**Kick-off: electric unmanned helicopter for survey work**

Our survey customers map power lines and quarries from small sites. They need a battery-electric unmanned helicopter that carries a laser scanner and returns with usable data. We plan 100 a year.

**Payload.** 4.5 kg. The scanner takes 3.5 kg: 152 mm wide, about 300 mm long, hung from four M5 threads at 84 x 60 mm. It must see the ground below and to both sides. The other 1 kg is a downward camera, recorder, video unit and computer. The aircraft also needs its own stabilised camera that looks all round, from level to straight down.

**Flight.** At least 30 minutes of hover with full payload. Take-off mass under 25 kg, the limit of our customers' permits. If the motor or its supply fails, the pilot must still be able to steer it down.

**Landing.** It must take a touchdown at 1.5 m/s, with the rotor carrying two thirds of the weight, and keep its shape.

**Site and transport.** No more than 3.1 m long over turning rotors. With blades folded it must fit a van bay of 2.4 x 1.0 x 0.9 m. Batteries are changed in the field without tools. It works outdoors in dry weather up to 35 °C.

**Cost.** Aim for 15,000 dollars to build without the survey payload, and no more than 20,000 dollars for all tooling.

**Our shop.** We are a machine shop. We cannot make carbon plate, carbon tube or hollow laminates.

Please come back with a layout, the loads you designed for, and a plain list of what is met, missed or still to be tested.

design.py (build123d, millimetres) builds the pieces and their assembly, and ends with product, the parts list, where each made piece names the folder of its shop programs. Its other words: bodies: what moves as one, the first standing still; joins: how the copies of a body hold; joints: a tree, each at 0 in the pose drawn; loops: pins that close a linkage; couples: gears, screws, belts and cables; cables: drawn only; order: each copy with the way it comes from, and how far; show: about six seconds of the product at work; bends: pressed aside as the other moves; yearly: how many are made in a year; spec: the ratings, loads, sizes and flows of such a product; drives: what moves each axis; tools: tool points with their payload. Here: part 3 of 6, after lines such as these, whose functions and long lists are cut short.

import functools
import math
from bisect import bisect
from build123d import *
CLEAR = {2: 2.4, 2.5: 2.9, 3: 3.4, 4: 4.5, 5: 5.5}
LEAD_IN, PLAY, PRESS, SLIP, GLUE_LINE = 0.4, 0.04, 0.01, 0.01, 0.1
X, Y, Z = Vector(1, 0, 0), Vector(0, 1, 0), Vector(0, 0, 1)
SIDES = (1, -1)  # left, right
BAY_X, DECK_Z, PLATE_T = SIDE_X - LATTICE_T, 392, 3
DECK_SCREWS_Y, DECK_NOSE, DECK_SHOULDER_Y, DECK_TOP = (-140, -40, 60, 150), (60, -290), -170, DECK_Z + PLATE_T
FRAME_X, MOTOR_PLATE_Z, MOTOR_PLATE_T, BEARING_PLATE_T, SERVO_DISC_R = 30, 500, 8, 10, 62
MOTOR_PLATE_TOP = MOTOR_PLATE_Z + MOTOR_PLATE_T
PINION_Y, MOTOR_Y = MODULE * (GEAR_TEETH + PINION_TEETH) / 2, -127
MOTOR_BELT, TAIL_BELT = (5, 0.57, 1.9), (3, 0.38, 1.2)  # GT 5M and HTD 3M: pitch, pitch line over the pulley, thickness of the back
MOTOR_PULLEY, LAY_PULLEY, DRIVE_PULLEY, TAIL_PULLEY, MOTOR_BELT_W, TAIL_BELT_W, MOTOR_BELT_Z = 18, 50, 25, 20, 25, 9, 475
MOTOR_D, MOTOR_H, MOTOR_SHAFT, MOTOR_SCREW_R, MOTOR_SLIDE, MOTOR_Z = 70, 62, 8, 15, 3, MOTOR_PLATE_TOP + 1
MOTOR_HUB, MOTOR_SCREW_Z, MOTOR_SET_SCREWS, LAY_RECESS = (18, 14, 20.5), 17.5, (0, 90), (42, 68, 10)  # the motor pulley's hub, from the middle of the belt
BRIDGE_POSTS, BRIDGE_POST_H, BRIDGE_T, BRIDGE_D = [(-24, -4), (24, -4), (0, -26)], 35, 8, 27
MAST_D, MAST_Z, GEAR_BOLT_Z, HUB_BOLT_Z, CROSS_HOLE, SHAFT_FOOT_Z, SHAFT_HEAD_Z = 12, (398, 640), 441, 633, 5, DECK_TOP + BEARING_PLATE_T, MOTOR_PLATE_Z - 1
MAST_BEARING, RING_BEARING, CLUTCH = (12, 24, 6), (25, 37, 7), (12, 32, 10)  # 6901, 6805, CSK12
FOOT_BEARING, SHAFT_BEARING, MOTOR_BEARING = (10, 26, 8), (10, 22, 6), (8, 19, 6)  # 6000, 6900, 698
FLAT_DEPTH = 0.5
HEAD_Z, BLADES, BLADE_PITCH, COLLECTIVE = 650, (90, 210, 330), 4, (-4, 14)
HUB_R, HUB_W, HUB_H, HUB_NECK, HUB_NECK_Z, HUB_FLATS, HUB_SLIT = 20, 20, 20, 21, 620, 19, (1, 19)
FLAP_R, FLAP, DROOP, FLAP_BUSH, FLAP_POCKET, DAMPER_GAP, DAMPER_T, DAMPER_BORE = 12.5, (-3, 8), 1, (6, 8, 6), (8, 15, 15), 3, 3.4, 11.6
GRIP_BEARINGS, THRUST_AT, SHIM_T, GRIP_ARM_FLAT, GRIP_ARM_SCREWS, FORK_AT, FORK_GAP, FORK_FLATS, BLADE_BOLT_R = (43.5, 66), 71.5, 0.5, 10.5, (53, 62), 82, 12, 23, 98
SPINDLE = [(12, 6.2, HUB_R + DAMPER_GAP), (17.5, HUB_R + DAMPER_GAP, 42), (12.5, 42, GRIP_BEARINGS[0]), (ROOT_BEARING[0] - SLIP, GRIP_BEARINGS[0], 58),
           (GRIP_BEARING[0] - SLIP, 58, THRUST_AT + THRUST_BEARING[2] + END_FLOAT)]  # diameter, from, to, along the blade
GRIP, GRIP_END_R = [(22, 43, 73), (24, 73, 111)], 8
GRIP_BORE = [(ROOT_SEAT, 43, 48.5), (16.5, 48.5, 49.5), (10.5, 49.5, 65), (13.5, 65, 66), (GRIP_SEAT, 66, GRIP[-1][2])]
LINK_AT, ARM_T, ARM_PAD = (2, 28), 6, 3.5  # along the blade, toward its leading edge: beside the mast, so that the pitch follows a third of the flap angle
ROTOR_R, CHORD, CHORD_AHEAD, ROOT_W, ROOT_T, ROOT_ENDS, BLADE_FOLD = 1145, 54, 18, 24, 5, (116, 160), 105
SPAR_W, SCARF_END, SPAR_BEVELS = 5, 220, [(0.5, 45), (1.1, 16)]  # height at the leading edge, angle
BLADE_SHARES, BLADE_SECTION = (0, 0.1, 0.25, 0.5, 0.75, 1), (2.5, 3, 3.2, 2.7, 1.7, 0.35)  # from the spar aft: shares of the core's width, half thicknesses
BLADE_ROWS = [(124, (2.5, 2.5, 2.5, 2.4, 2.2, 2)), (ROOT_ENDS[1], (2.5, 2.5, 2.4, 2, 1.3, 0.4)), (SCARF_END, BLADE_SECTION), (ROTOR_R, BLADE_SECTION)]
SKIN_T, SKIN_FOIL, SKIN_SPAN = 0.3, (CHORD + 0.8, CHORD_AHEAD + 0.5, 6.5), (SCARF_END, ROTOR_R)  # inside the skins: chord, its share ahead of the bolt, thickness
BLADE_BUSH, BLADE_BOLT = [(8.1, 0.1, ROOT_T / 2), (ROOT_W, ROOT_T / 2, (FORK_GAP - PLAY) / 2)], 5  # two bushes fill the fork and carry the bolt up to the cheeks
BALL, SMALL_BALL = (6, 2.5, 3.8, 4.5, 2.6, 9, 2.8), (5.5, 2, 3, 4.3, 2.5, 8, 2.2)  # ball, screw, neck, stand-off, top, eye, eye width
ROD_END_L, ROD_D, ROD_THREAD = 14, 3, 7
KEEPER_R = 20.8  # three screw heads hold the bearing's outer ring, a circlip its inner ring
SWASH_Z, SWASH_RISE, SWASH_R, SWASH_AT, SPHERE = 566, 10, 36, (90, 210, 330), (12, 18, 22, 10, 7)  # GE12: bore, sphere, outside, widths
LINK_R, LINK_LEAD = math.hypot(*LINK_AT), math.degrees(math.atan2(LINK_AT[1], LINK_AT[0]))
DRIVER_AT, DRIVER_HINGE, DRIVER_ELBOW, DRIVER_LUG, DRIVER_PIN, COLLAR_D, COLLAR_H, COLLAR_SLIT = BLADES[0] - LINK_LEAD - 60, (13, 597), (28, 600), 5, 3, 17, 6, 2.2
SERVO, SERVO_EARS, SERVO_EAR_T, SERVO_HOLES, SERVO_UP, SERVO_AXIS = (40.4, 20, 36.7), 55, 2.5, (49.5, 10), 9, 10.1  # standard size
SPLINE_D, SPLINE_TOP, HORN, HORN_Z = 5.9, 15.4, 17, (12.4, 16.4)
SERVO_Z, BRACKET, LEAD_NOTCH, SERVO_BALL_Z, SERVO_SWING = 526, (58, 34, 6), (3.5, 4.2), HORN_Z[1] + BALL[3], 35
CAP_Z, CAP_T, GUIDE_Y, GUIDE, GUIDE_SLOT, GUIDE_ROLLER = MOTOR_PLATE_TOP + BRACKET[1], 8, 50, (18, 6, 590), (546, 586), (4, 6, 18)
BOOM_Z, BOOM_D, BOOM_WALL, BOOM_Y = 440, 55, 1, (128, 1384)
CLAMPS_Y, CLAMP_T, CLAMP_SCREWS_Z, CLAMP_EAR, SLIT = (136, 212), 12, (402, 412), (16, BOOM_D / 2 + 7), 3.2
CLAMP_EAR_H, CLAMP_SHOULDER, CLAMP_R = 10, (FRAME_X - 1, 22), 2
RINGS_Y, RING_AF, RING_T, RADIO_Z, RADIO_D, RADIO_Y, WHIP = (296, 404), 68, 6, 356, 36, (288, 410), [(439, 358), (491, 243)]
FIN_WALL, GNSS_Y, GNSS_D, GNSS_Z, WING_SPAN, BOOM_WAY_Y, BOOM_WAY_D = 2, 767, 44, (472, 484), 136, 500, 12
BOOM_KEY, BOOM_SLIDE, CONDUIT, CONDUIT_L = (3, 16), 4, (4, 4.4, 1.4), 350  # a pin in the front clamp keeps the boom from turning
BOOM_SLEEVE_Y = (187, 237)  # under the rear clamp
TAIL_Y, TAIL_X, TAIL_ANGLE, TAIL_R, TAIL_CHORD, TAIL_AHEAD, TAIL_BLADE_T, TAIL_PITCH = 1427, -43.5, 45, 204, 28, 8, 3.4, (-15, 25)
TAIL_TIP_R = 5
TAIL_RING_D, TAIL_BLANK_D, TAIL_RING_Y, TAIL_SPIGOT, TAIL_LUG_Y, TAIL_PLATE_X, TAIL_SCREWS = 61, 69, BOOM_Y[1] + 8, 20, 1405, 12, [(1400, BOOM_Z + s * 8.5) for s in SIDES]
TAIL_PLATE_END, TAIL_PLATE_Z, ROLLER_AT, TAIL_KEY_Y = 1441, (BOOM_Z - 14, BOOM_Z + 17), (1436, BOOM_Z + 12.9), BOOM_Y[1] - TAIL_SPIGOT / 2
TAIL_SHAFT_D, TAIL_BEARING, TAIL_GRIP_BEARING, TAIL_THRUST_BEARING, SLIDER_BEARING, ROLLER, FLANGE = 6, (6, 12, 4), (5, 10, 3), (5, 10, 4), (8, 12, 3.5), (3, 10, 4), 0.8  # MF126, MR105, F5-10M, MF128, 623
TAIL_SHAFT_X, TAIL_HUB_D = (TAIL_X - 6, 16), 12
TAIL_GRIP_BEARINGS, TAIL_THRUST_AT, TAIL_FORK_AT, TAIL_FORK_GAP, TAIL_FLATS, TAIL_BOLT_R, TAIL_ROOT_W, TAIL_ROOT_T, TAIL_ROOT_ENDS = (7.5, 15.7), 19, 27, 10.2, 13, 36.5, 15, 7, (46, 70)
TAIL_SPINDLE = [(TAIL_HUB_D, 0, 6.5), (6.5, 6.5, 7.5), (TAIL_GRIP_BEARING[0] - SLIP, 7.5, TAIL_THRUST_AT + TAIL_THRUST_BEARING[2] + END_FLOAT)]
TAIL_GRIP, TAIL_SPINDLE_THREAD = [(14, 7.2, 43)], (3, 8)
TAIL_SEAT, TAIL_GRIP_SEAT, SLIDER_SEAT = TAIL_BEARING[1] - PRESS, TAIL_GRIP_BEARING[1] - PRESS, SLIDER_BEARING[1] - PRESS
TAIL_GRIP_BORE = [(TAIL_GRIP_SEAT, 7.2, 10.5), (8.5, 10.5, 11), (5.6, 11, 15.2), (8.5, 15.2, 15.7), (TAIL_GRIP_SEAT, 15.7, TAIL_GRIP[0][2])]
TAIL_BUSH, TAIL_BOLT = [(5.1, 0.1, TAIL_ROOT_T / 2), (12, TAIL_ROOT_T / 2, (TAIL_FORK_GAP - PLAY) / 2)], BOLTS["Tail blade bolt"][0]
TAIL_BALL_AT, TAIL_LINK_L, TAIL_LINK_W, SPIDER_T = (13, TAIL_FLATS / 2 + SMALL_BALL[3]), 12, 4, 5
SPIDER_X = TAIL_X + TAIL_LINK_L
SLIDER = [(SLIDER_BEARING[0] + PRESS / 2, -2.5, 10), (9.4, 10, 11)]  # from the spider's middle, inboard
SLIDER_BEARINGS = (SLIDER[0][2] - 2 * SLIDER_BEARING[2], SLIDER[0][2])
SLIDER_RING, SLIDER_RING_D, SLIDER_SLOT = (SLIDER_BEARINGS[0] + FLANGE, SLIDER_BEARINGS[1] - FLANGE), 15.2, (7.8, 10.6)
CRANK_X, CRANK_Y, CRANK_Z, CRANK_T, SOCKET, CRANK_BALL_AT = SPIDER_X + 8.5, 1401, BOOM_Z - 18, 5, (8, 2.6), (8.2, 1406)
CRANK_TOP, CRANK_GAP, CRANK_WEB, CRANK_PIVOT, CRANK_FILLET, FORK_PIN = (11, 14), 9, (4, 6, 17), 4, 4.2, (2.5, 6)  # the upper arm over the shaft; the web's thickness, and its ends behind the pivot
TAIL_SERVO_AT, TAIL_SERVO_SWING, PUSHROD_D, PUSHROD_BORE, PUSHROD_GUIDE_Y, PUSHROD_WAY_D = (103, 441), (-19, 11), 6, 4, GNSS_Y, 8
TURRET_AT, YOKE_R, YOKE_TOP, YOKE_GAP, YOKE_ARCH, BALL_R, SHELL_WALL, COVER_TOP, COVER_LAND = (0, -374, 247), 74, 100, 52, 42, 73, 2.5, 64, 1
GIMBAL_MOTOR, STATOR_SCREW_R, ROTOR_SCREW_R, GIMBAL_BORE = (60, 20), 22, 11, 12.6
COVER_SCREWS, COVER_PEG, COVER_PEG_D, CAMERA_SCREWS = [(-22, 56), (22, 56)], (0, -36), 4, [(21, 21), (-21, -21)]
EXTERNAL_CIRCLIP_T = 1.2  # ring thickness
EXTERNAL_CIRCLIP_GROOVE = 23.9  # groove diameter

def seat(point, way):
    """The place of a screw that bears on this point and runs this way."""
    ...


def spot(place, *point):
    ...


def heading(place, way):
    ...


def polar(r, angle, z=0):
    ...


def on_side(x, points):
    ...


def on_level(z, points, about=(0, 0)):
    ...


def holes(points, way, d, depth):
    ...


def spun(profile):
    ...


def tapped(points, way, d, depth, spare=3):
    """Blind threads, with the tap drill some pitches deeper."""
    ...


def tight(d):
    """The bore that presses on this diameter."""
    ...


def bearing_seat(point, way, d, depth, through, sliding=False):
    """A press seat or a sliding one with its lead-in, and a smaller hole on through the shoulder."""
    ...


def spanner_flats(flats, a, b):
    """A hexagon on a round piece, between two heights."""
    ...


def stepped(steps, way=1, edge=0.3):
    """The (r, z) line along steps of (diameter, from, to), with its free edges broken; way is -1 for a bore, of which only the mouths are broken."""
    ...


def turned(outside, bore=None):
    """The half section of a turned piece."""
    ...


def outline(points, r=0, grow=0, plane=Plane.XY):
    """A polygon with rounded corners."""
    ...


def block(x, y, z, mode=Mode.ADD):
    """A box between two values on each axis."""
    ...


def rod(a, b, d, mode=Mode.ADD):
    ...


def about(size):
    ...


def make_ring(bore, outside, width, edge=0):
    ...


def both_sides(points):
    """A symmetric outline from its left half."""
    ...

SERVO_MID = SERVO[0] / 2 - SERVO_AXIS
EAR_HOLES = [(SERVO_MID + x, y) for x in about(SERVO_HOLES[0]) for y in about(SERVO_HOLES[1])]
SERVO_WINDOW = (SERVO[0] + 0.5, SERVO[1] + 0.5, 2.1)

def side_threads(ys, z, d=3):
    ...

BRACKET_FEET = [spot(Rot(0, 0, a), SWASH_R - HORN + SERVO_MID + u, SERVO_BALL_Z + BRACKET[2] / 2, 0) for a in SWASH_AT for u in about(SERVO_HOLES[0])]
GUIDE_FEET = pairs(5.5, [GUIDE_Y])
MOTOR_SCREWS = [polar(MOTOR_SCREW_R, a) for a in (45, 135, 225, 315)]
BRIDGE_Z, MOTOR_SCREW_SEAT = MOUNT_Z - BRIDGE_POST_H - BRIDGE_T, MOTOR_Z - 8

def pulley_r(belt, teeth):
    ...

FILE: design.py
def make_tail_belt():  # teeth left off
    """It turns a quarter on its way down the boom: the left run becomes the upper one."""
    (r1, r2), span, back = [pulley_r(TAIL_BELT, n) + 0.02 for n in (DRIVE_PULLEY, TAIL_PULLEY)], TAIL_Y - PINION_Y, TAIL_BELT[2]
    with BuildPart() as belt:
        for s in SIDES:
            sections = []
            for k in range(13):
                t = min(max((k - 0.5) / 11, 0), 1)
                r, turn = r1 + (r2 - r1) * t, Rot(0, -90 * t * t * (3 - 2 * t), 0)
                sections.append(Wire.make_polygon([spot(turn, s * (r + u), span * k / 12, w) for u, w in ((0, -TAIL_BELT_W / 2), (back, -TAIL_BELT_W / 2), (back, TAIL_BELT_W / 2), (0, TAIL_BELT_W / 2))]))
            add(Solid.make_loft(sections))
        for r, place in ((r1, Rot(0, 0, 180)), (r2, Pos(0, span, 0) * Rot(0, -90, 0))):
            wrap = Face(Wire.make_polygon([(r, 0, -TAIL_BELT_W / 2), (r + back, 0, -TAIL_BELT_W / 2), (r + back, 0, TAIL_BELT_W / 2), (r, 0, TAIL_BELT_W / 2)]))
            add(place * Solid.revolve(wrap, 180, Axis.Z))
    return belt.part


def make_motor_stator():
    with BuildPart() as stator:
        add(spun([(4.1, 0), (MOTOR_D / 2 - 3, 0), (MOTOR_D / 2, 3), (MOTOR_D / 2, 9), (28, 9), (28, MOTOR_H - 14), (4.1, MOTOR_H - 14)]))
        holes(MOTOR_SCREWS, Z, 4, 7)
    return stator.part


def make_motor_rotor():
    low, flat = BRIDGE_Z + BRIDGE_T - MOTOR_BEARING[2] - MOTOR_Z, MOTOR_BELT_Z + MOTOR_SCREW_Z - MOTOR_Z
    with BuildPart() as rotor:
        add(spun([(0, low), (MOTOR_SHAFT / 2, low), (MOTOR_SHAFT / 2, MOTOR_H - 13.5), (28.5, MOTOR_H - 13.5), (28.5, 9.5), (MOTOR_D / 2, 9.5), (MOTOR_D / 2, MOTOR_H - 11), (0, MOTOR_H - 11)]))
        block((MOTOR_SHAFT / 2 - FLAT_DEPTH, 5), about(8), (flat - 4, flat + 4), Mode.SUBTRACT)
    return rotor.part


def make_motor_fan():
    with BuildPart() as fan:
        add(spun([(0, 0), (MOTOR_D / 2, 0), (MOTOR_D / 2, 7), (MOTOR_D / 2 - 4, 11), (0, 11)]))
        with BuildSketch(Plane.XY.offset(2)):
            with PolarLocations(20, 6):
                SlotOverall(20, 11, rotation=60)
        extrude(amount=10, mode=Mode.SUBTRACT)
    return fan.part


# Rotor head. Spindle and grip are built along z, which points along the blade; x is toward the leading edge and y is down.
ARM_PLACES = [Plane((0, 0, 0), x_dir=polar(1, a - 90), z_dir=polar(1, a)).location for a in BLADES]

def unslit_hub():
    mouth = HUB_NECK_Z - HEAD_Z
    with BuildPart() as hub:
        with BuildSketch() as star:
            with Locations(*[Rot(0, 0, a) for a in BLADES]):
                Rectangle(HUB_R, HUB_W, align=(Align.MIN, Align.CENTER))
            fillet([v for v in star.vertices() if math.hypot(v.X, v.Y) < HUB_R], 4.2)
        extrude(amount=HUB_H / 2, both=True)
        rod((0, 0, mouth), (0, 0, -HUB_H / 2), HUB_NECK)
        for s in SIDES:
            block(about(HUB_NECK), (s * HUB_FLATS / 2, s * HUB_NECK), (mouth, -HUB_H / 2), Mode.SUBTRACT)
        holes([(0, 0, mouth)], Z, MAST_D, MAST_Z[1] - HUB_NECK_Z + 0.5)
        chamfer(hub.faces().sort_by(Axis.Z)[0].inner_wires()[0].edges(), LEAD_IN)
        holes([(0, -HUB_FLATS / 2, HUB_BOLT_Z - HEAD_Z)], Y, CROSS_HOLE, HUB_FLATS)
        for arm in ARM_PLACES:
            with BuildSketch(Plane(arm).offset(HUB_R)):
                RectangleRounded(*FLAP_POCKET[:2], 2.1)
            extrude(amount=-FLAP_POCKET[2], mode=Mode.SUBTRACT)
            holes([spot(arm, HUB_W / 2, 0, FLAP_R)], heading(arm, -X), FLAP_BUSH[1], HUB_W)
    return hub.part


def make_hub():
    with BuildPart() as hub:
        add(unslit_hub())
        with Locations((0, 0, HUB_NECK_Z - HEAD_Z)):  # the bolt draws the neck shut on the mast
            Box(2 * HUB_NECK, HUB_SLIT[0], 2 * HUB_SLIT[1], mode=Mode.SUBTRACT)
    return hub.part


@functools.cache
def make_spindle():
    with BuildPart() as spindle:
        revolve(turned(SPINDLE), Axis.Z)
        for s in SIDES:  # the tongue that lies in the hub
            block((s * (FLAP_POCKET[0] - 0.1) / 2, s * 10), about(20), (0, HUB_R + 1), Mode.SUBTRACT)
        holes([(10, 0, FLAP_R)], -X, tight(FLAP_BUSH[0]), 20)
        tapped([(0, 0, SPINDLE[-1][2])], -Z, 5, 12)
    return spindle.part


def forked_grip(outside, bore, fork_at, gap, flats, bolt_at, bolt, end_r=0):
    d, _, end = outside[-1]
    with BuildPart() as grip:
        revolve(turned(outside, bore), Axis.Z)
        if end_r:
            with BuildPart(mode=Mode.INTERSECT) as rounded:
                rod((0, 0, 0), (0, 0, end), d)
                fillet(rounded.edges().sort_by(Axis.Z)[-1], end_r)
        block(about(30), about(gap), (fork_at, end), Mode.SUBTRACT)
        for s in SIDES:
            block(about(30), (s * flats / 2, s * 15), (bolt_at - 1.3 * bolt - 1, end), Mode.SUBTRACT)
        holes([(0, -15, bolt_at)], Y, bolt, 30)
    return grip.part


@functools.cache
def make_grip():
    with BuildPart() as grip:
        add(forked_grip(GRIP, GRIP_BORE, FORK_AT, FORK_GAP, FORK_FLATS, BLADE_BOLT_R, BLADE_BOLT, GRIP_END_R))
        block((GRIP_ARM_FLAT, 15), about(20), (GRIP[0][1], GRIP_ARM_SCREWS[1] + 7), Mode.SUBTRACT)
        holes([(GRIP_ARM_FLAT, 0, z) for z in GRIP_ARM_SCREWS], -X, 3, GRIP_ARM_FLAT)
    return grip.part


ARM_END = LINK_AT[0] + BALL[3]


@functools.cache
def make_pitch_arm():
    pad, out = GRIP_ARM_FLAT + ARM_PAD, LINK_AT[1]
    with BuildPart() as arm:
        with BuildSketch(Plane.XZ) as plan:
            Polygon((out - 3, ARM_END), (out + 3, ARM_END), (out + 3, ARM_END + 10), (pad + 2.5, 46.5), (pad, 49), (pad, 67), (GRIP_ARM_FLAT, 67), (GRIP_ARM_FLAT, 44), (out - 3, ARM_END + 9), align=None)
            fillet([plan.vertices().sort_by_distance((*p, 0))[0] for p in ((pad, 49), (out - 3, ARM_END + 9))], 2.2)
        extrude(amount=ARM_T / 2, both=True)
        holes([(pad, 0, z) for z in GRIP_ARM_SCREWS], -X, CLEAR[3], ARM_PAD)
        tapped([(out, 0, ARM_END)], Z, BALL[1], 5.5)
    return arm.part


def aerofoil(chord, ahead, thick, x):
    """A NACA four-digit section at x along the blade, its leading edge toward +y, its trailing edge 0.8 thick."""
    shares = [0.015 + 0.985 * (k / 12) ** 1.7 for k in range(13)]
    half = [5 * thick * (0.2969 * t**0.5 - 0.126 * t - 0.3516 * t**2 + 0.2843 * t**3 - 0.1036 * t**4) + 0.4 * t for t in shares]
    upper, lower = [[Vector(x, ahead - chord * t, s * h) for t, h in zip(shares, half)] for s in SIDES]
    return Wire([Edge.make_spline(upper), Edge.make_line(upper[-1], lower[-1]), Edge.make_spline(lower[::-1]), Edge.make_three_point_arc(lower[0], (x, ahead, 0), upper[0])])


@functools.cache
def make_skin(foil, span):
    """A blade's upper skin about the middle of its span; turned end for end, it is the lower one."""
    chord, ahead, thick = foil
    with BuildPart() as skin:
        inside = aerofoil(*foil, 0)
        extrude(Face(inside.offset_2d(SKIN_T), [inside]), amount=(span[1] - span[0]) / 2, both=True)
        block(about(2 * span[1]), (ahead - chord, ahead + 1), (GLUE_LINE / 4, thick), Mode.INTERSECT)
    return skin.part


SPAR_BACK, TRAILING_EDGE = CHORD_AHEAD - SPAR_W, CHORD_AHEAD - CHORD


def blade_edges(x):
    """Where the core meets the spar, and its trailing edge; both spring from the root's rear corner."""
    return [-ROOT_W / 2 + (y + ROOT_W / 2) * min((x - ROOT_ENDS[0]) / (end - ROOT_ENDS[0]), 1) for y, end in ((SPAR_BACK, SCARF_END), (TRAILING_EDGE, ROOT_ENDS[1]))]


def spar_plan():
    r, start = ROOT_W / 2, BLADE_ROWS[0][0]
    with BuildSketch() as plan:
        Polygon((BLADE_BOLT_R, -r), (ROOT_ENDS[0], -r), *[(start, y) for y in blade_edges(start)[::-1]], (SCARF_END, SPAR_BACK), (ROTOR_R, SPAR_BACK), (ROTOR_R, CHORD_AHEAD), (ROOT_ENDS[1], CHORD_AHEAD), (ROOT_ENDS[0], r),
                (BLADE_BOLT_R, r), align=None)
        with Locations((BLADE_BOLT_R, 0)):
            Circle(r)
    return plan.sketch


@functools.cache
def make_blade_spar():
    """Along x from the rotor's axis, its leading edge toward +y."""
    with BuildPart() as spar:
        extrude(spar_plan(), amount=ROOT_T / 2, both=True)
        for high, angle in SPAR_BEVELS:
            for s in SIDES:
                split(bisect_by=Plane((0, CHORD_AHEAD, s * high), z_dir=(0, math.sin(math.radians(angle)), s * math.cos(math.radians(angle)))), keep=Keep.BOTTOM)
        holes([(BLADE_BOLT_R, 0, ROOT_T / 2)], -Z, BLADE_BUSH[0][0] + GLUE_LINE, ROOT_T)
    return spar.part


@functools.cache
def make_main_blade():
    sections = []
    for x, halves in BLADE_ROWS:
        front, rear = blade_edges(x)
        upper, lower = [[Vector(x, front + (rear - front) * t, s * h) for t, h in zip(BLADE_SHARES, halves)] for s in SIDES]
        skins = [Edge.make_spline(points, parameters=list(BLADE_SHARES)) for points in (upper, lower)]
        sections.append(Wire([skins[0], Edge.make_line(upper[-1], lower[-1]), skins[1], Edge.make_line(lower[0], upper[0])]))
    with BuildPart() as blade:
        add(Solid.make_loft(sections, ruled=True))
    return blade.part


@functools.cache
def make_tail_blade():
    """The core and root, of birch plywood."""
    r, rear = TAIL_ROOT_W / 2, TAIL_AHEAD - TAIL_CHORD
    flats = [Wire.make_polygon([(x, y * r, z * TAIL_ROOT_T / 2) for y, z in ((1, 1), (-1, 1), (-1, -1), (1, -1))]) for x in (TAIL_BOLT_R - r - 1, TAIL_ROOT_ENDS[0])]
    with BuildPart() as blade:
        add(Solid.make_loft([*flats, *[aerofoil(TAIL_CHORD, TAIL_AHEAD, TAIL_BLADE_T, x) for x in (TAIL_ROOT_ENDS[1], TAIL_R)]], ruled=True))
        with BuildSketch():  # round end
            with Locations((TAIL_BOLT_R, 0)):
                Rectangle(r + 3, TAIL_ROOT_W + 2, align=(Align.MAX, Align.CENTER))
                Circle(r + 0.01, mode=Mode.SUBTRACT)
        extrude(amount=TAIL_ROOT_T, both=True, mode=Mode.SUBTRACT)
        holes([(TAIL_BOLT_R, 0, TAIL_ROOT_T)], -Z, TAIL_BUSH[0][0] + 0.2, 2 * TAIL_ROOT_T)
        extrude(outline([(0, rear - 0.5), (TAIL_R + 0.3, rear - 0.5), (TAIL_R + 0.3, TAIL_AHEAD + 0.5), (0, TAIL_AHEAD + 0.5)], TAIL_TIP_R), amount=TAIL_ROOT_T, both=True, mode=Mode.INTERSECT)
    return blade.part


def root_bush(steps, bolt):
    """From the middle of the blade's root outward; the flange's broken edge leads it into the fork."""
    with BuildPart() as bush:
        add(spun([(bolt / 2, steps[0][1]), *stepped(steps), (bolt / 2, steps[-1][2])]))
    return bush.part


@functools.cache
def make_blade_bush():
    return root_bush(BLADE_BUSH, BLADE_BOLT)


@functools.cache
def make_tail_blade_bush():
    return root_bush(TAIL_BUSH, TAIL_BOLT)


# Ball links. A ball has its centre on z = 0 and its seat a stand-off below; its link lies about the ball's centre, with its shank along +x.
@functools.cache
def make_ball(size):
    d, screw, neck, stand, top = size[:5]
    with BuildPart() as ball:
        Sphere(d / 2)
        block(about(d), about(d), (top, d), Mode.SUBTRACT)
        rod((0, 0, -stand), (0, 0, 0), neck)
        Hole(screw / 2 + 0.05, d)
    return ball.part


def link_eye(size, length, shank):
    d, eye, wide = size[0], size[5], size[6]
    Cylinder(eye / 2, wide)
    block((d / 2 - 1, eye / 2 + 2), about(shank), about(wide))
    add(Solid.make_cone(wide / 2 - 0.1, shank / 2, 2.5, Plane((eye / 2, 0, 0), z_dir=X)))
    rod((eye / 2 + 2.5, 0, 0), (length, 0, 0), shank)
    Sphere(d / 2 + 0.02, rotation=(0, 0, 180), mode=Mode.SUBTRACT)


@functools.cache
def make_rod_end():
    with BuildPart() as end:
        link_eye(BALL, ROD_END_L, 4.6)
        holes([(ROD_END_L, 0, 0)], -X, 2.5, ROD_THREAD + 1)
    return end.part


@functools.cache
def make_hinged_link(size, length, wide, pin):
    """A ball link whose other end is an eye for a pin across it."""
    with BuildPart() as link:
        link_eye(size, length - pin / 2 - 0.3, wide - 0.4)
        rod((length, -wide / 2, 0), (length, wide / 2, 0), pin + 2.5)
        rod((length, -wide, 0), (length, wide, 0), pin + 0.05, Mode.SUBTRACT)
    return link.part


def rod_steps(centres):
    half = centres / 2 - ROD_END_L
    return [(2.5, -half - ROD_THREAD + 1, -half - 1), (1.9, -half - 1, -half), (ROD_D, -half, half), (1.9, half, half + 1), (2.5, half + 1, half + ROD_THREAD - 1)]


@functools.cache
def make_link_rod(centres):
    with BuildPart() as link:
        revolve(turned(rod_steps(centres), None), Axis.Z)
    return link.part


# Swashplate, about the centre of its sphere
CIRCLIP_GROOVE = (EXTERNAL_CIRCLIP_GROOVE, -3.5 - EXTERNAL_CIRCLIP_T - 0.1, -3.5)
UPPER_RING = [(RING_BEARING[0] + PRESS, -6.5, 3.5), (27.5, 3.5, 5.5), (2 * (LINK_R - BALL[3]) + 1.5, 5.5, SWASH_RISE + 3.5)]
UPPER_RING_BORE = [(tight(SPHERE[2]), UPPER_RING[0][1], 3.5), (20, 3.5, SWASH_RISE + 3.5)]
UPPER_BALLS_AT = [a - LINK_LEAD for a in BLADES] + [DRIVER_AT]


def make_swash_ball():
    with BuildPart() as ball:
        Sphere(SPHERE[1] / 2)
        Box(20, 20, SPHERE[3], mode=Mode.INTERSECT)
        Hole(SPHERE[0] / 2 + 0.01, 10)
    return ball.part


def make_swash_socket():
    with BuildPart() as socket:
        Cylinder(SPHERE[2] / 2, SPHERE[4])
        Sphere(SPHERE[1] / 2 + 0.02, mode=Mode.SUBTRACT)
    return socket.part


def make_upper_swash_ring():
    face = LINK_R - BALL[3]
    with BuildPart() as ring:
        revolve(turned(UPPER_RING, UPPER_RING_BORE), Axis.Z)
        floor, low, high = CIRCLIP_GROOVE
        add(Pos(0, 0, low) * make_ring(floor, floor + 3, high - low), mode=Mode.SUBTRACT)
        for a in UPPER_BALLS_AT:
            with Locations(Rot(0, 0, a)):
                block((face, face + 3), about(16), (5, 15), Mode.SUBTRACT)
            tapped([polar(face, a, SWASH_RISE)], polar(-1, a), BALL[1], 5.5)
    return ring.part


def make_lower_swash_ring():
    face = SWASH_R - BALL[3]
    with BuildPart() as ring:
        with BuildSketch(Plane.XY.offset(-5)) as plan:
            Circle(22)
            with Locations(*[Rot(0, 0, a) for a in SWASH_AT]):
                Rectangle(face, 7, align=(Align.MIN, Align.CENTER))
            fillet([v for v in plan.vertices() if abs(math.hypot(v.X, v.Y) - 22) < 0.01 and abs(v.Y) > 0.01], 3.5)
        extrude(amount=8.5)
        bearing_seat((0, 0, 3.5), -Z, *RING_BEARING[1:], 34)
        holes([polar(KEEPER_R, a, 3.5) for a in SWASH_AT], -Z, 3, 8.5)
        for a in SWASH_AT:
            tapped([polar(face, a)], polar(-1, a), BALL[1], 5.5)
    return ring.part


GUIDE_PIN, GUIDE_PIN_THREAD, GUIDE_PIN_FLATS = [(BALL[1], -BALL[3] - 4.9, BALL[4]), (GUIDE_ROLLER[0] - PLAY, BALL[4], 23.5), (7, 23.5, 26.5)], 6.5, 5.5


def make_guide_pin():
    with BuildPart() as pin:
        revolve(turned(GUIDE_PIN), Axis.Z)
        spanner_flats(GUIDE_PIN_FLATS, *GUIDE_PIN[-1][1:])
    return pin.part


def make_swash_guide():
    wide, t, top = GUIDE
    with BuildPart() as guide:
        with BuildSketch(Plane.XZ):
            add(outline([(-wide / 2, MOTOR_PLATE_TOP), (wide / 2, MOTOR_PLATE_TOP), (wide / 2, MOTOR_PLATE_TOP + 16), (7, top), (-7, top), (-wide / 2, MOTOR_PLATE_TOP + 16)]))
            with Locations((0, sum(GUIDE_SLOT) / 2)):
                SlotOverall(GUIDE_SLOT[1] - GUIDE_SLOT[0], GUIDE_ROLLER[1] + 0.05, rotation=90, mode=Mode.SUBTRACT)
        extrude(amount=t / 2, both=True)
        tapped([(x, 0, MOTOR_PLATE_TOP) for x, _ in GUIDE_FEET], Z, 3, 8.5)
    return guide.part


def make_driver_collar():
    """A slit collar; its lug points along +x."""
    with BuildPart() as collar:
        with BuildSketch() as plan:
            Circle(COLLAR_D / 2)
            Rectangle(DRIVER_HINGE[0] + 3, DRIVER_LUG, align=(Align.MIN, Align.CENTER))
            Rectangle(14, 10, align=(Align.MAX, Align.CENTER))
            fillet([v for v in plan.vertices() if abs(math.hypot(v.X, v.Y) - COLLAR_D / 2) < 0.01], 1.6)
            Circle(MAST_D / 2, mode=Mode.SUBTRACT)
            Rectangle(15, COLLAR_SLIT, align=(Align.MAX, Align.CENTER), mode=Mode.SUBTRACT)
        extrude(amount=COLLAR_H / 2, both=True)
        holes([(DRIVER_HINGE[0], -5, 0)], Y, DRIVER_PIN + 0.05, 10)
        holes([(-10.8, -5, 0)], Y, CLEAR[2.5], 5)
        holes([(-10.8, 0, 0)], Y, 2.5, 5)
    return collar.part


DRIVER_L = math.dist(DRIVER_HINGE, DRIVER_ELBOW)
DRIVER_LINK_L = math.dist(DRIVER_ELBOW, (LINK_R, SWASH_Z + SWASH_RISE))


def make_driver_arm():
    """An H from its hinge along +x."""
    gap, wide = DRIVER_LUG + 0.1, DRIVER_LUG + 6
    with BuildPart() as arm:
        with BuildSketch():
            with Locations((DRIVER_L / 2, 0)):
                Rectangle(DRIVER_L + 5.2, wide)
            with Locations((0, 0), (DRIVER_L, 0)):
                RectangleRounded(12, gap, 1.6, mode=Mode.SUBTRACT)
        extrude(amount=2.5, both=True)
        holes([(x, -wide / 2, 0) for x in (0, DRIVER_L)], Y, DRIVER_PIN + 0.05, wide / 2)
        holes([(x, 0, 0) for x in (0, DRIVER_L)], Y, 2.5, wide / 2)
    return arm.part


@functools.cache
def make_servo():
    """The underside of its ears lies on z = 0, its output on the z axis, its long end toward +x."""
    with BuildPart() as case:
        with BuildSketch(Plane.XY.offset(SERVO_UP)):
            with Locations((SERVO_MID, 0)):
                RectangleRounded(*SERVO[:2], 2)
        extrude(amount=-SERVO[2])
        with BuildSketch():
            with Locations((SERVO_MID, 0)):
                RectangleRounded(SERVO_EARS, SERVO[1], 1.5)
        extrude(amount=SERVO_EAR_T)
        rod((0, 0, 0), (0, 0, SERVO_UP + 1.6), 13)
        holes(on_level(0, EAR_HOLES), Z, CLEAR[3], SERVO_EAR_T)
        holes([(0, 0, SERVO_UP + 1.6)], -Z, SPLINE_D + 0.1, 8)
    return case.part


@functools.cache
def make_servo_output():
    """Spline, clamping horn and horn screw; the horn points along +x."""
    with BuildPart() as horn:
        rod((0, 0, SERVO_UP - 6.3), (0, 0, SPLINE_TOP), SPLINE_D)
        with BuildSketch(Plane.XY.offset(HORN_Z[0])):
            Circle(5)
            SlotCenterPoint((HORN / 2, 0), (HORN, 0), 6.5)
        extrude(amount=HORN_Z[1] - HORN_Z[0])
        rod((0, 0, HORN_Z[1]), (0, 0, HORN_Z[1] + 1.5), 5.5)
        holes([(HORN, 0, HORN_Z[0])], Z, BALL[1], 4)
    return horn.part


@functools.cache
def make_servo_bracket():
    """In the servo's own coordinates; y is up."""
    long, high, t = BRACKET
    low = MOTOR_PLATE_TOP - SERVO_Z
    with BuildPart() as bracket:
        with BuildSketch():
            with Locations((SERVO_MID, low + high / 2)):
                Rectangle(long, high)
            with Locations((SERVO_MID, 0)):
                RectangleRounded(*SERVO_WINDOW, mode=Mode.SUBTRACT)
            with Locations((SERVO_MID - SERVO_WINDOW[0] / 2, 0)):  # passes the servo's lead
                SlotOverall(2 * LEAD_NOTCH[0], LEAD_NOTCH[1], mode=Mode.SUBTRACT)
        extrude(amount=-t)
        holes(on_level(0, EAR_HOLES), -Z, 3, t)
        for y, way in ((low, Y), (low + high, -Y)):
            tapped([(SERVO_MID + x, y, -t / 2) for x in about(SERVO_HOLES[0])], way, 3, 7)
    return bracket.part


def make_mast_cap():
    """Ties the three servo brackets and carries the top bearing, by which it centres itself on the mast before its screws are tightened."""
    with BuildPart() as cap:
        with BuildSketch() as plan:
            Circle(29)
            for a, b in zip(BRACKET_FEET[::2], BRACKET_FEET[1::2]):
                SlotCenterPoint((a + b) / 2, b, 9)
            fillet([v for v in plan.vertices() if abs(math.hypot(v.X, v.Y) - 29) < 0.01 and abs(v.Y) > 0.01], 3.2)
        extrude(amount=CAP_T)
        bearing_seat((0, 0, CAP_T), -Z, *MAST_BEARING[1:], 20)
        with Locations(*[p + Z * CAP_T for p in BRACKET_FEET]):
            CounterBoreHole(CLEAR[3] / 2, 3, 3)
    return cap.part


# Boom. Its pieces are built along y about the boom's axis.
BOOM_ID = BOOM_D - 2 * BOOM_WALL


def make_boom():
    with BuildPart() as boom:
        rod((0, BOOM_Y[0], 0), (0, BOOM_Y[1], 0), BOOM_D)
        rod((0, BOOM_Y[0], 0), (0, BOOM_Y[1], 0), BOOM_ID, Mode.SUBTRACT)
        holes([(0, BOOM_WAY_Y, BOOM_D / 2)], -Z, BOOM_WAY_D, 3)  # for the aerial lead
        with BuildSketch(Plane.XY.offset(-BOOM_D / 2)):  # keyway
            SlotCenterPoint((0, BOOM_Y[0]), (0, CLAMPS_Y[0] + BOOM_SLIDE), BOOM_KEY[0] + 0.1)
        extrude(amount=3, mode=Mode.SUBTRACT)
        for y, d in ((PUSHROD_GUIDE_Y, CLEAR[2]), (TAIL_KEY_Y, 3.1)):  # screws here locate the pushrod's guide and the tail ring
            holes([(0, y, -BOOM_D / 2)], Z, d, 3)
    return boom.part


def make_boom_sleeve():
    """Doubles the boom's wall under the rear clamp; built along z."""
    d = BOOM_ID - 2 * GLUE_LINE
    return make_ring(d - 2 * BOOM_WALL, d, BOOM_SLEEVE_Y[1] - BOOM_SLEEVE_Y[0])


def make_lead_conduit():
    """A trough under the boom's crown that keeps the aerial's lead off the belt."""
    wide, deep, wall = CONDUIT
    r = BOOM_ID / 2 - GLUE_LINE
    with BuildPart() as conduit:
        with BuildSketch(Plane.XZ):
            Circle(r)
            Circle(r - wall, mode=Mode.SUBTRACT)
            with Locations((0, r)):
                Rectangle(3 * wide, 2 * deep, mode=Mode.INTERSECT)
                Rectangle(wide + 2 * wall, 2 * (deep + wall))
                Rectangle(wide, 2 * deep, mode=Mode.SUBTRACT)
            Circle(r, mode=Mode.INTERSECT)
        extrude(amount=-CONDUIT_L)
        with BuildSketch(Plane.XZ):  # its front end passes under the boom's sleeve
            Circle(r + 1)
            Circle(r - wall - 0.1, mode=Mode.SUBTRACT)
        extrude(amount=BOOM_Y[0] - BOOM_SLEEVE_Y[1] - 1, mode=Mode.SUBTRACT)
    return conduit.part


@functools.cache
def make_boom_clamp():
    """Two stiff jaws on thin flanks. Their screw is tightened to 0.8 N m, which spares the tube."""
    foot = DECK_TOP - BOOM_Z + 1
    ear_foot, ear_top = [(CLAMP_EAR[0], CLAMP_EAR[1] + z) for z in about(CLAMP_EAR_H)]
    with BuildPart() as clamp:
        with BuildSketch(Plane.XZ) as face:
            Polygon(*both_sides([(FRAME_X, foot), (FRAME_X, 0), CLAMP_SHOULDER, ear_foot, ear_top]), align=None)
            fillet([face.vertices().sort_by_distance((*p, 0))[0] for p in both_sides([CLAMP_SHOULDER, ear_foot])], CLAMP_R)
            Circle(BOOM_D / 2, mode=Mode.SUBTRACT)
            Rectangle(SLIT, 45, align=(Align.CENTER, Align.MIN), mode=Mode.SUBTRACT)
        extrude(amount=CLAMP_T / 2, both=True)
        holes([(CLAMP_EAR[0], 0, CLAMP_EAR[1])], -X, CLEAR[4], CLAMP_EAR[0])
        holes([(0, 0, CLAMP_EAR[1])], -X, 4, CLAMP_EAR[0])
        holes([(0, 0, foot)], Z, tight(BOOM_KEY[0]), -foot)
        for z in CLAMP_SCREWS_Z:
            side_threads([0], z - BOOM_Z)
    return clamp.part


RING_PINCH, RADIO_DROP = (12, RING_AF / 2 - 3), RADIO_Z - BOOM_Z


@functools.cache
def make_boom_ring():
    """An octagonal clamp with an eye under it for the radio."""
    with BuildPart() as ring:
        with BuildSketch(Plane.XZ) as face:
            RegularPolygon(RING_AF / 2, 8, major_radius=False, rotation=22.5)
            add(outline(both_sides([(RING_AF / 2 - 3, -17), (RING_AF / 2 + 3, -17), (RING_AF / 2 + 3, 17), (RING_AF / 2 - 3, 17)])))  # a pad on each side
            Polygon(*both_sides([(6, RADIO_DROP + 15), (6, -60), (18, -52), (18, -25)]), align=None)
            with Locations((0, RADIO_DROP)):
                Circle(RADIO_D / 2 + 3.5)
            with Locations((RING_PINCH[0] + 10, RING_PINCH[1] + 3.4)):
                RectangleRounded(20, 16, 1.6, mode=Mode.SUBTRACT)
            Circle(BOOM_D / 2, mode=Mode.SUBTRACT)
            Rectangle(COLLAR_SLIT, 40, align=(Align.CENTER, Align.MIN), mode=Mode.SUBTRACT)
            with Locations((0, RADIO_DROP)):
                Circle(RADIO_D / 2 + 0.05, mode=Mode.SUBTRACT)
            add(outline(both_sides([(6, -53), (15.5, -46), (15.5, -RING_AF / 2)]), 3), mode=Mode.SUBTRACT)
        extrude(amount=RING_T / 2, both=True)
        holes([(RING_PINCH[0], 0, RING_PINCH[1])], -X, CLEAR[3], RING_PINCH[0])
        holes([(0, 0, RING_PINCH[1])], -X, 3, 20)
        holes([(0, 0, RADIO_DROP)], -Z, 3, RADIO_D)
    return ring.part


def make_radio():
    r, long = RADIO_D / 2, RADIO_Y[1] - RADIO_Y[0]
    seams = [p for y in (12, long - 11) for p in ((r, y), (r - 0.5, y), (r - 0.5, y + 1), (r, y + 1))]  # of the end caps
    with BuildPart() as radio:
        add(seat((0, RADIO_Y[0], 0), -Y) * spun([(0, 0), (r - 1, 0), (r, 1), *seams, (r, long - 2), (r - 3, long), (0, long)]))
    return radio.part


def make_whip():
    knee, tip = Vector(0, WHIP[0][0], 0), Vector(0, WHIP[1][0], WHIP[1][1] - RADIO_Z)
    with BuildPart() as whip:
        with BuildSketch(Plane.XZ.offset(-RADIO_Y[1])):  # SMA plug
            RegularPolygon(4, 6, major_radius=False)
        extrude(amount=-7)
        rod((0, RADIO_Y[1] + 7, 0), knee + Y * 4, 10)
        add(Solid.make_cone(4.6, 2.2, (tip - knee).length, Plane(knee, z_dir=tip - knee)))
    return whip.part


def make_aerial_bracket():
    top = GNSS_Z[0] - BOOM_Z
    with BuildPart() as bracket:
        extrude(outline(both_sides([(20, -27), (WING_SPAN / 2, -11), (WING_SPAN / 2, 20), (20, 25)]), 3, plane=Plane.XY.offset(top)), amount=-2.5)
        block(about(30), about(46), (20, top - 1))
        rod((0, -30, 0), (0, 30, 0), BOOM_D + 0.2, Mode.SUBTRACT)
    return bracket.part


def make_gnss_aerial():
    high = GNSS_Z[1] - GNSS_Z[0]
    with BuildPart() as aerial:
        add(spun([(0, 0), (GNSS_D / 2, 0), (GNSS_D / 2, high - 1.5), (GNSS_D / 2 - 1.5, high), (0, high)]))
        rod((0, 0, 5), (0, -GNSS_D / 2 - 6, 5), 6)
        rod((0, -GNSS_D / 2 - 6, 5), (0, -GNSS_D / 2 - 17, 5), 9)
    return aerial.part


# Tail case.
TAIL_RING = [(BOOM_ID - 0.1, BOOM_Y[1] - TAIL_SPIGOT, BOOM_Y[1]), (TAIL_RING_D, BOOM_Y[1], TAIL_RING_Y), (TAIL_BLANK_D, TAIL_RING_Y, TAIL_LUG_Y)]
TAIL_RING_BORE, TAIL_SLOT, TAIL_LUG_H = [(BOOM_ID - 5, BOOM_Y[1] - TAIL_SPIGOT, TAIL_RING_Y - 4)], (13, 28, 4.5), 24
CRANK_LUG = (8, CRANK_GAP - 0.1)


def make_tail_ring():
    with BuildPart() as blank:
        revolve(turned(TAIL_RING), Axis.Z)
        holes([(0, 0, TAIL_RING_BORE[0][1])], Z, TAIL_RING_BORE[0][0], TAIL_RING_BORE[0][2] - TAIL_RING_BORE[0][1])
    with BuildPart() as ring:
        add(Rot(-90, 0, 0) * blank.part)
        with BuildSketch(Plane.XZ.offset(-TAIL_RING_Y)):  # all but three lugs is milled away
            Circle(TAIL_BLANK_D)
            Rectangle(2 * TAIL_PLATE_X, TAIL_LUG_H, mode=Mode.SUBTRACT)
            with Locations((CRANK_X, 0)):
                Rectangle(*CRANK_LUG, mode=Mode.SUBTRACT)
        extrude(amount=-20, mode=Mode.SUBTRACT)
        with BuildSketch(Plane.XZ.offset(-TAIL_RING_Y + 4)):  # way for the belt
            RectangleRounded(*TAIL_SLOT)
        extrude(amount=-25, mode=Mode.SUBTRACT)
        holes([(round(CRANK_BALL_AT[0]), TAIL_RING_Y, CRANK_Z - BOOM_Z)], -Y, PUSHROD_WAY_D, 4)
        holes([(-TAIL_PLATE_X, y, z - BOOM_Z) for y, z in TAIL_SCREWS], X, 3, 2 * TAIL_PLATE_X)
        holes([(0, TAIL_KEY_Y, -BOOM_D / 2)], Z, 3, 5)
        holes([(CRANK_X, CRANK_Y, -CRANK_GAP / 2)], Z, CRANK_PIVOT + 0.05, CRANK_GAP)
    return ring.part


@functools.cache
def make_tail_plate():
    (low, high), front = TAIL_PLATE_Z, TAIL_RING_Y + 0.2
    with BuildPart() as plate:
        with BuildSketch(Plane.YZ) as side:
            Polygon((front, low), (TAIL_PLATE_END, low), (TAIL_PLATE_END, high), (front, high), align=None)
            for z, r in ((low, 12), (high, 4)):
                fillet(side.vertices().sort_by_distance((TAIL_PLATE_END, z, 0))[0], r)
            with Locations((TAIL_Y, BOOM_Z)):
                Circle(TAIL_SEAT / 2, mode=Mode.SUBTRACT)
        extrude(amount=PLATE_T)
        holes(on_side(0, [*TAIL_SCREWS, ROLLER_AT]), X, CLEAR[3], PLATE_T)
    return plate.part


# Tail rotor. The shaft's pieces are built along z, which is the aircraft's x; the blades lie along y.
TAIL_SHAFT, TAIL_PULLEY_HUB, TAIL_PULLEY_SCREW, TAIL_FLAT = [(TAIL_SHAFT_D - 0.02, *TAIL_SHAFT_X)], TAIL_PLATE_X - 0.8, 8.6, 4.4


def make_tail_shaft():
    with BuildPart() as shaft:
        revolve(turned(TAIL_SHAFT), Axis.Z)
        for z in (TAIL_X, TAIL_PULLEY_SCREW):  # flats for the set screws
            block((TAIL_SHAFT_D / 2 - FLAT_DEPTH, 4), about(6), (z - TAIL_FLAT / 2, z + TAIL_FLAT / 2), Mode.SUBTRACT)
    return shaft.part


TAIL_HUB = [(d, -b, -a) for d, a, b in TAIL_SPINDLE[:0:-1]] + [(TAIL_HUB_D, -TAIL_SPINDLE[0][2], TAIL_SPINDLE[0][2])] + TAIL_SPINDLE[1:]


def make_tail_hub():
    """Along its spindles; the shaft passes along y."""
    with BuildPart() as hub:
        revolve(turned(TAIL_HUB), Axis.Z)
        holes([(0, -10, 0)], Y, TAIL_SHAFT_D, 20)
        holes([(0, 0, 0)], X, 3, 10)
        for s in SIDES:
            tapped([(0, 0, s * TAIL_SPINDLE[-1][2])], -s * Z, *TAIL_SPINDLE_THREAD)
    return hub.part

@functools.cache
def make_tail_grip():
    with BuildPart() as grip:
        add(forked_grip(TAIL_GRIP, TAIL_GRIP_BORE, TAIL_FORK_AT, TAIL_FORK_GAP, TAIL_FLATS, TAIL_BOLT_R, TAIL_BOLT))
        block((TAIL_FLATS / 2, 8), about(10), (TAIL_GRIP[0][1], TAIL_BALL_AT[0] + 5), Mode.SUBTRACT)
        holes([(TAIL_FLATS / 2, 0, TAIL_BALL_AT[0])], -X, SMALL_BALL[1], TAIL_FLATS / 2)
    return grip.part


def make_slider():
    with BuildPart() as slider:
        revolve(turned(SLIDER, TAIL_SHAFT_D + 0.05), Axis.Z)
    return slider.part


SPIDER_FACE, SPIDER_BORE = TAIL_BALL_AT[0] - TAIL_LINK_W / 2 - 0.05, SLIDER_BEARING[0] - 3 * PRESS


def make_spider():
    lateral = TAIL_BALL_AT[1]
    with BuildPart() as spider:
        with BuildSketch() as plan:
            Circle(6.5)
            for s in SIDES:
                Polygon(*[(s * x, s * y) for x, y in ((0, -5), (lateral + 2.5, 1), (lateral + 2.5, SPIDER_FACE), (lateral - 2.5, SPIDER_FACE), (lateral - 2.5, 5.5), (0, 5.5))], align=None)
        extrude(amount=SPIDER_T / 2, both=True)
        rod((0, 0, 0), (0, 0, SLIDER_BEARINGS[0]), SLIDER[-1][0])  # bears on the inner rings
        holes([(0, 0, -SPIDER_T / 2)], Z, SPIDER_BORE, 2 * SPIDER_T)
        for s in SIDES:
            tapped([(s * lateral, s * SPIDER_FACE, 0)], -s * Y, 2, 4.5)
    return spider.part


RING_LUG = BOOM_Z - CRANK_Z - SMALL_BALL[3]


def make_slider_ring():
    """Along z; the ball's lug points along +x, the slotted lug for the fork's pin along -x."""
    (a, b), top, at = SLIDER_RING, SLIDER[-1][2], CRANK_X - SPIDER_X
    with BuildPart() as ring:
        with BuildSketch(Plane.XY.offset(a)) as plan:
            Circle(SLIDER_RING_D / 2)
            with Locations(((RING_LUG - SLIDER_SLOT[1]) / 2, 0)):
                Rectangle(RING_LUG + SLIDER_SLOT[1], 5)
            fillet([v for v in plan.vertices() if abs(math.hypot(v.X, v.Y) - SLIDER_RING_D / 2) < 0.01], 1.6)
        extrude(amount=top - a)
        block(about(SLIDER_RING_D - 0.8), about(20), (b, top), Mode.SUBTRACT)
        holes([(0, 0, a)], Z, SLIDER_SEAT, b - a)
        block((-SLIDER_SLOT[0], -20), about(20), [at + z for z in about(FORK_PIN[0] + PLAY)], Mode.SUBTRACT)
        tapped([(RING_LUG, 0, at)], -X, SMALL_BALL[1], 4, spare=2)
    return ring.part


def make_slider_socket():
    with BuildPart() as socket:
        Cylinder(SOCKET[0] / 2, SOCKET[1])
        Sphere(SMALL_BALL[0] / 2 + 0.02, mode=Mode.SUBTRACT)
    return socket.part


def make_bellcrank():
    """About its pivot, at the shaft's height."""
    reach, low, (web, *notches) = TAIL_Y - CRANK_Y, CRANK_Z - CRANK_T / 2 - BOOM_Z, CRANK_WEB
    end, back = CRANK_BALL_AT[0] - BALL[3] - CRANK_X, CRANK_BALL_AT[1] - CRANK_Y
    with BuildPart() as crank:
        with BuildSketch(Plane.XY.offset(low)) as fork:
            Circle(CRANK_PIVOT / 2 + 1.5)
            Rectangle(web, reach, align=(Align.CENTER, Align.MIN))
            with Locations((0, reach)):
                Circle(FORK_PIN[0])
            fillet([v for v in fork.vertices() if abs(abs(v.X) - web / 2) < 0.01], CRANK_FILLET)
        extrude(amount=CRANK_TOP[1] - low)
        with BuildSketch(Plane.XY.offset(low)) as arms:  # the eye, and the pushrod's arm
            Rectangle(web, reach, align=(Align.CENTER, Align.MIN))
            with Locations((0, reach)):
                Circle(SOCKET[0] / 2 + 1.5)
            Polygon((0, -3.5), (end - 10, back - 3), (end, back - 3), (end, back + 3), (0, back + 3), align=None)
            fillet([v for v in arms.vertices() if abs(abs(v.X) - web / 2) < 0.01 and v.Y > 1], CRANK_FILLET)
        extrude(amount=CRANK_T)
        block(about(20), (-10, notches[0]), about(CRANK_GAP), Mode.SUBTRACT)
        with BuildSketch(Plane.YZ):
            add(outline([(notches[1], low + CRANK_T), (2 * reach, low + CRANK_T), (2 * reach, CRANK_TOP[0]), (notches[1], CRANK_TOP[0])], 2.1))
        extrude(amount=10, both=True, mode=Mode.SUBTRACT)
        fillet([e for e in crank.edges().filter_by(Axis.X) if abs(e.center().Y - notches[0]) < 0.01], 2.1)
        holes([(0, 0, low)], Z, CRANK_PIVOT + 0.05, -low)
        holes([(0, 0, 0)], Z, 3, CRANK_TOP[1])
        holes([(0, reach, low)], Z, tight(SOCKET[0]), CRANK_T)
        holes([(0, reach, 0)], Z, tight(FORK_PIN[0]), CRANK_TOP[1])
        tapped([(end, back, low + CRANK_T / 2)], -X, BALL[1], 5.5)
    return crank.part


@functools.cache
def make_shoulder_screw(thread, shoulder, length, reach):
    """Its shoulder bears on z = 0."""
    with BuildPart() as screw:
        add(spun([(0, length + 1.8), (shoulder / 2 + 0.8, length + 1.8), (shoulder / 2 + 0.8, length), (shoulder / 2, length), (shoulder / 2, 0), (thread / 2, 0), (thread / 2, -reach), (0, -reach)]))
        with BuildSketch(Plane.XY.offset(length + 1.8)):
            RegularPolygon((thread - 0.5) / 2, 6, major_radius=False)
        extrude(amount=-1.3, mode=Mode.SUBTRACT)
    return screw.part


TAIL_SERVO_PLACE = Plane((FRAME_X + PLATE_T + SERVO_EAR_T, *TAIL_SERVO_AT), x_dir=Z, z_dir=-X).location
TAIL_HORN_PLACE = TAIL_SERVO_PLACE * Rot(0, 0, 180)
PUSHROD_BALLS = [TAIL_HORN_PLACE * Pos(HORN, 0, SERVO_BALL_Z), seat((*CRANK_BALL_AT, CRANK_Z), -X)]  # the rod keeps to the quarter of the boom that neither run of the belt passes
PUSHROD_L = (PUSHROD_BALLS[1].position - PUSHROD_BALLS[0].position).length - 2 * ROD_END_L - 4
PUSHROD_TIP = [(PUSHROD_BORE - 0.1, -12, 2), (1.9, 2, 3), (2.5, 3, 1 + ROD_THREAD)]
GUIDE_EYE = PUSHROD_BALLS[0].position + (PUSHROD_BALLS[1].position - PUSHROD_BALLS[0].position) * ((PUSHROD_GUIDE_Y - TAIL_SERVO_AT[0]) / (CRANK_BALL_AT[1] - TAIL_SERVO_AT[0]))


def make_pushrod():
    return make_ring(PUSHROD_BORE, PUSHROD_D, PUSHROD_L)


@functools.cache
def make_pushrod_tip():
    with BuildPart() as tip:
        revolve(turned(PUSHROD_TIP), Axis.Z)
    return tip.part


def make_pushrod_guide():
    eye, r = Vector(GUIDE_EYE.X, GUIDE_EYE.Z - BOOM_Z), BOOM_ID / 2 - GLUE_LINE
    with BuildPart() as guide:
        with BuildSketch(Plane.XZ):
            Circle(r)
            Circle(r - 2.4, mode=Mode.SUBTRACT)
            SlotCenterPoint(eye * 1.2, eye, PUSHROD_WAY_D + 3)
            SlotCenterPoint((0, -r), (0, 4 - r), 6)  # boss for the screw
            Circle(r, mode=Mode.INTERSECT)
            with Locations(eye):
                Circle(PUSHROD_WAY_D / 2, mode=Mode.SUBTRACT)
        extrude(amount=6, both=True)
        holes([(0, 0, -r)], Z, 1.7, 8)
    return guide.part


# Turret, about the ball's centre.
def yoke_body(r):
    with BuildPart() as body:
        with BuildSketch(Plane.XZ):
            with BuildLine():
                CenterArc((0, 0), r, -90, 90)
                Polyline((r, 0), (r, YOKE_TOP - (YOKE_R - r) * 1.6), (0, YOKE_TOP - (YOKE_R - r) * 1.6), (0, -r))
            make_face()
        revolve(axis=Axis.Z)
    return body.part


STATOR_SCREWS, ROTOR_SCREWS = [[polar(r, a) for a in (90, 210, 330)] for r in (STATOR_SCREW_R, ROTOR_SCREW_R)]
TILT_MOTOR_PLACE = Plane((YOKE_GAP, 0, 0), x_dir=-Y, z_dir=-X).location
PAN_MOTOR_PLACE = Pos(0, 0, YOKE_TOP + GIMBAL_MOTOR[1]) * Rot(0, 180, 0)
CHEEK_X, BALL_SIDE, MOTOR_WELL_X = YOKE_GAP + 3, YOKE_GAP - 1, YOKE_GAP - GIMBAL_MOTOR[1]
IDLER_PAD_X = CHEEK_X + 4
IDLER = [(52, -IDLER_PAD_X - 3, -IDLER_PAD_X), (27.5, -IDLER_PAD_X, -BALL_SIDE), (RING_BEARING[0] - 2 * SLIP, -BALL_SIDE, -BALL_SIDE + RING_BEARING[2])]  # it slides into its bearing: the tilt motor locates the ball
IDLER_SCREWS = [(p.X, p.Y) for p in STATOR_SCREWS]


def make_yoke():
    with BuildPart() as room:
        add(yoke_body(YOKE_R - SHELL_WALL))
        for s in SIDES:
            block((s * YOKE_GAP, s * CHEEK_X), about(200), (-90, 110), Mode.SUBTRACT)
            for y, z in COVER_SCREWS:
                rod((s * (CHEEK_X - 7), y, z), (s * CHEEK_X, y, z), 7, Mode.SUBTRACT)
    with BuildPart() as rebate:  # the covers reach over the cheeks' rims
        block(about(200), about(200), (-90, YOKE_ARCH))
        add(yoke_body(YOKE_R - SHELL_WALL - 0.3), mode=Mode.SUBTRACT)
    with BuildPart() as yoke:
        add(yoke_body(YOKE_R))
        add(room.part, mode=Mode.SUBTRACT)
        add(rebate.part, mode=Mode.SUBTRACT)
        block(about(2 * YOKE_GAP), about(200), (-90, YOKE_ARCH), Mode.SUBTRACT)
        for s in SIDES:
            block((s * CHEEK_X, s * 90), about(120), (-90, COVER_TOP + 0.4), Mode.SUBTRACT)
            holes(on_side(s * CHEEK_X, COVER_SCREWS), -s * X, 1.7, 7)
            holes([(s * CHEEK_X, *COVER_PEG)], -s * X, COVER_PEG_D + 0.3, 3)
            holes([(s * CHEEK_X, 0, 70)], -s * X, 10, 3)  # cable way
        holes([(CHEEK_X, 0, 0)], -X, GIMBAL_BORE, 3)
        holes([spot(TILT_MOTOR_PLACE, *p) for p in STATOR_SCREWS], X, CLEAR[3], 3)
        rod((-CHEEK_X, 0, 0), (-IDLER_PAD_X, 0, 0), IDLER[0][0])
        holes([(-IDLER_PAD_X, 0, 0)], X, IDLER[1][0] + 0.4, IDLER_PAD_X - YOKE_GAP)
        holes(on_side(-IDLER_PAD_X, IDLER_SCREWS), X, 1.7, IDLER_PAD_X - YOKE_GAP)
        holes([(0, 0, YOKE_TOP)], -Z, GIMBAL_BORE, 5)
        holes([spot(PAN_MOTOR_PLACE, p.X, p.Y, GIMBAL_MOTOR[1]) for p in ROTOR_SCREWS], -Z, CLEAR[3], 5)
    return yoke.part


@functools.cache
def make_yoke_cover():
    """Its two screws lie up inside the canopy; a peg locates its lower end."""
    with BuildPart() as room:
        add(yoke_body(YOKE_R - SHELL_WALL))
        for y, z in (*COVER_SCREWS, COVER_PEG):
            rod((CHEEK_X, y, z), (YOKE_R, y, z), 7.5, Mode.SUBTRACT)
    with BuildPart() as cover:
        add(yoke_body(YOKE_R))
        add(room.part, mode=Mode.SUBTRACT)
        lower, upper = [math.sqrt(YOKE_R ** 2 - x ** 2) - COVER_LAND for x in (YOKE_GAP, CHEEK_X)]
        with BuildSketch(Plane.YZ.offset(YOKE_GAP)):  # the rim is blunt all round
            Circle(lower)
            Rectangle(2 * lower, 2 * YOKE_R, align=(Align.CENTER, Align.MIN), mode=Mode.SUBTRACT)
            Rectangle(2 * lower, YOKE_ARCH - 0.4, align=(Align.CENTER, Align.MIN))
            Rectangle(2 * upper, COVER_TOP, align=(Align.CENTER, Align.MIN))
        extrude(amount=YOKE_R, mode=Mode.INTERSECT)
        block((0, CHEEK_X), about(120), (YOKE_ARCH - 0.4, COVER_TOP), Mode.SUBTRACT)
        rod((CHEEK_X, *COVER_PEG), (YOKE_GAP + 0.3, *COVER_PEG), COVER_PEG_D)
        chamfer(cover.edges().sort_by_distance((YOKE_GAP, *COVER_PEG))[0], LEAD_IN)
        holes(on_side(CHEEK_X, COVER_SCREWS), X, 2.6, 20)
        holes(on_side(CHEEK_X + 3, COVER_SCREWS), X, 4.6, 20)
    return cover.part


def ball_body(r, side):
    with BuildPart() as body:
        Sphere(r, rotation=(0, 90, 0))
        Box(2 * side, 200, 200, mode=Mode.INTERSECT)
    return body.part
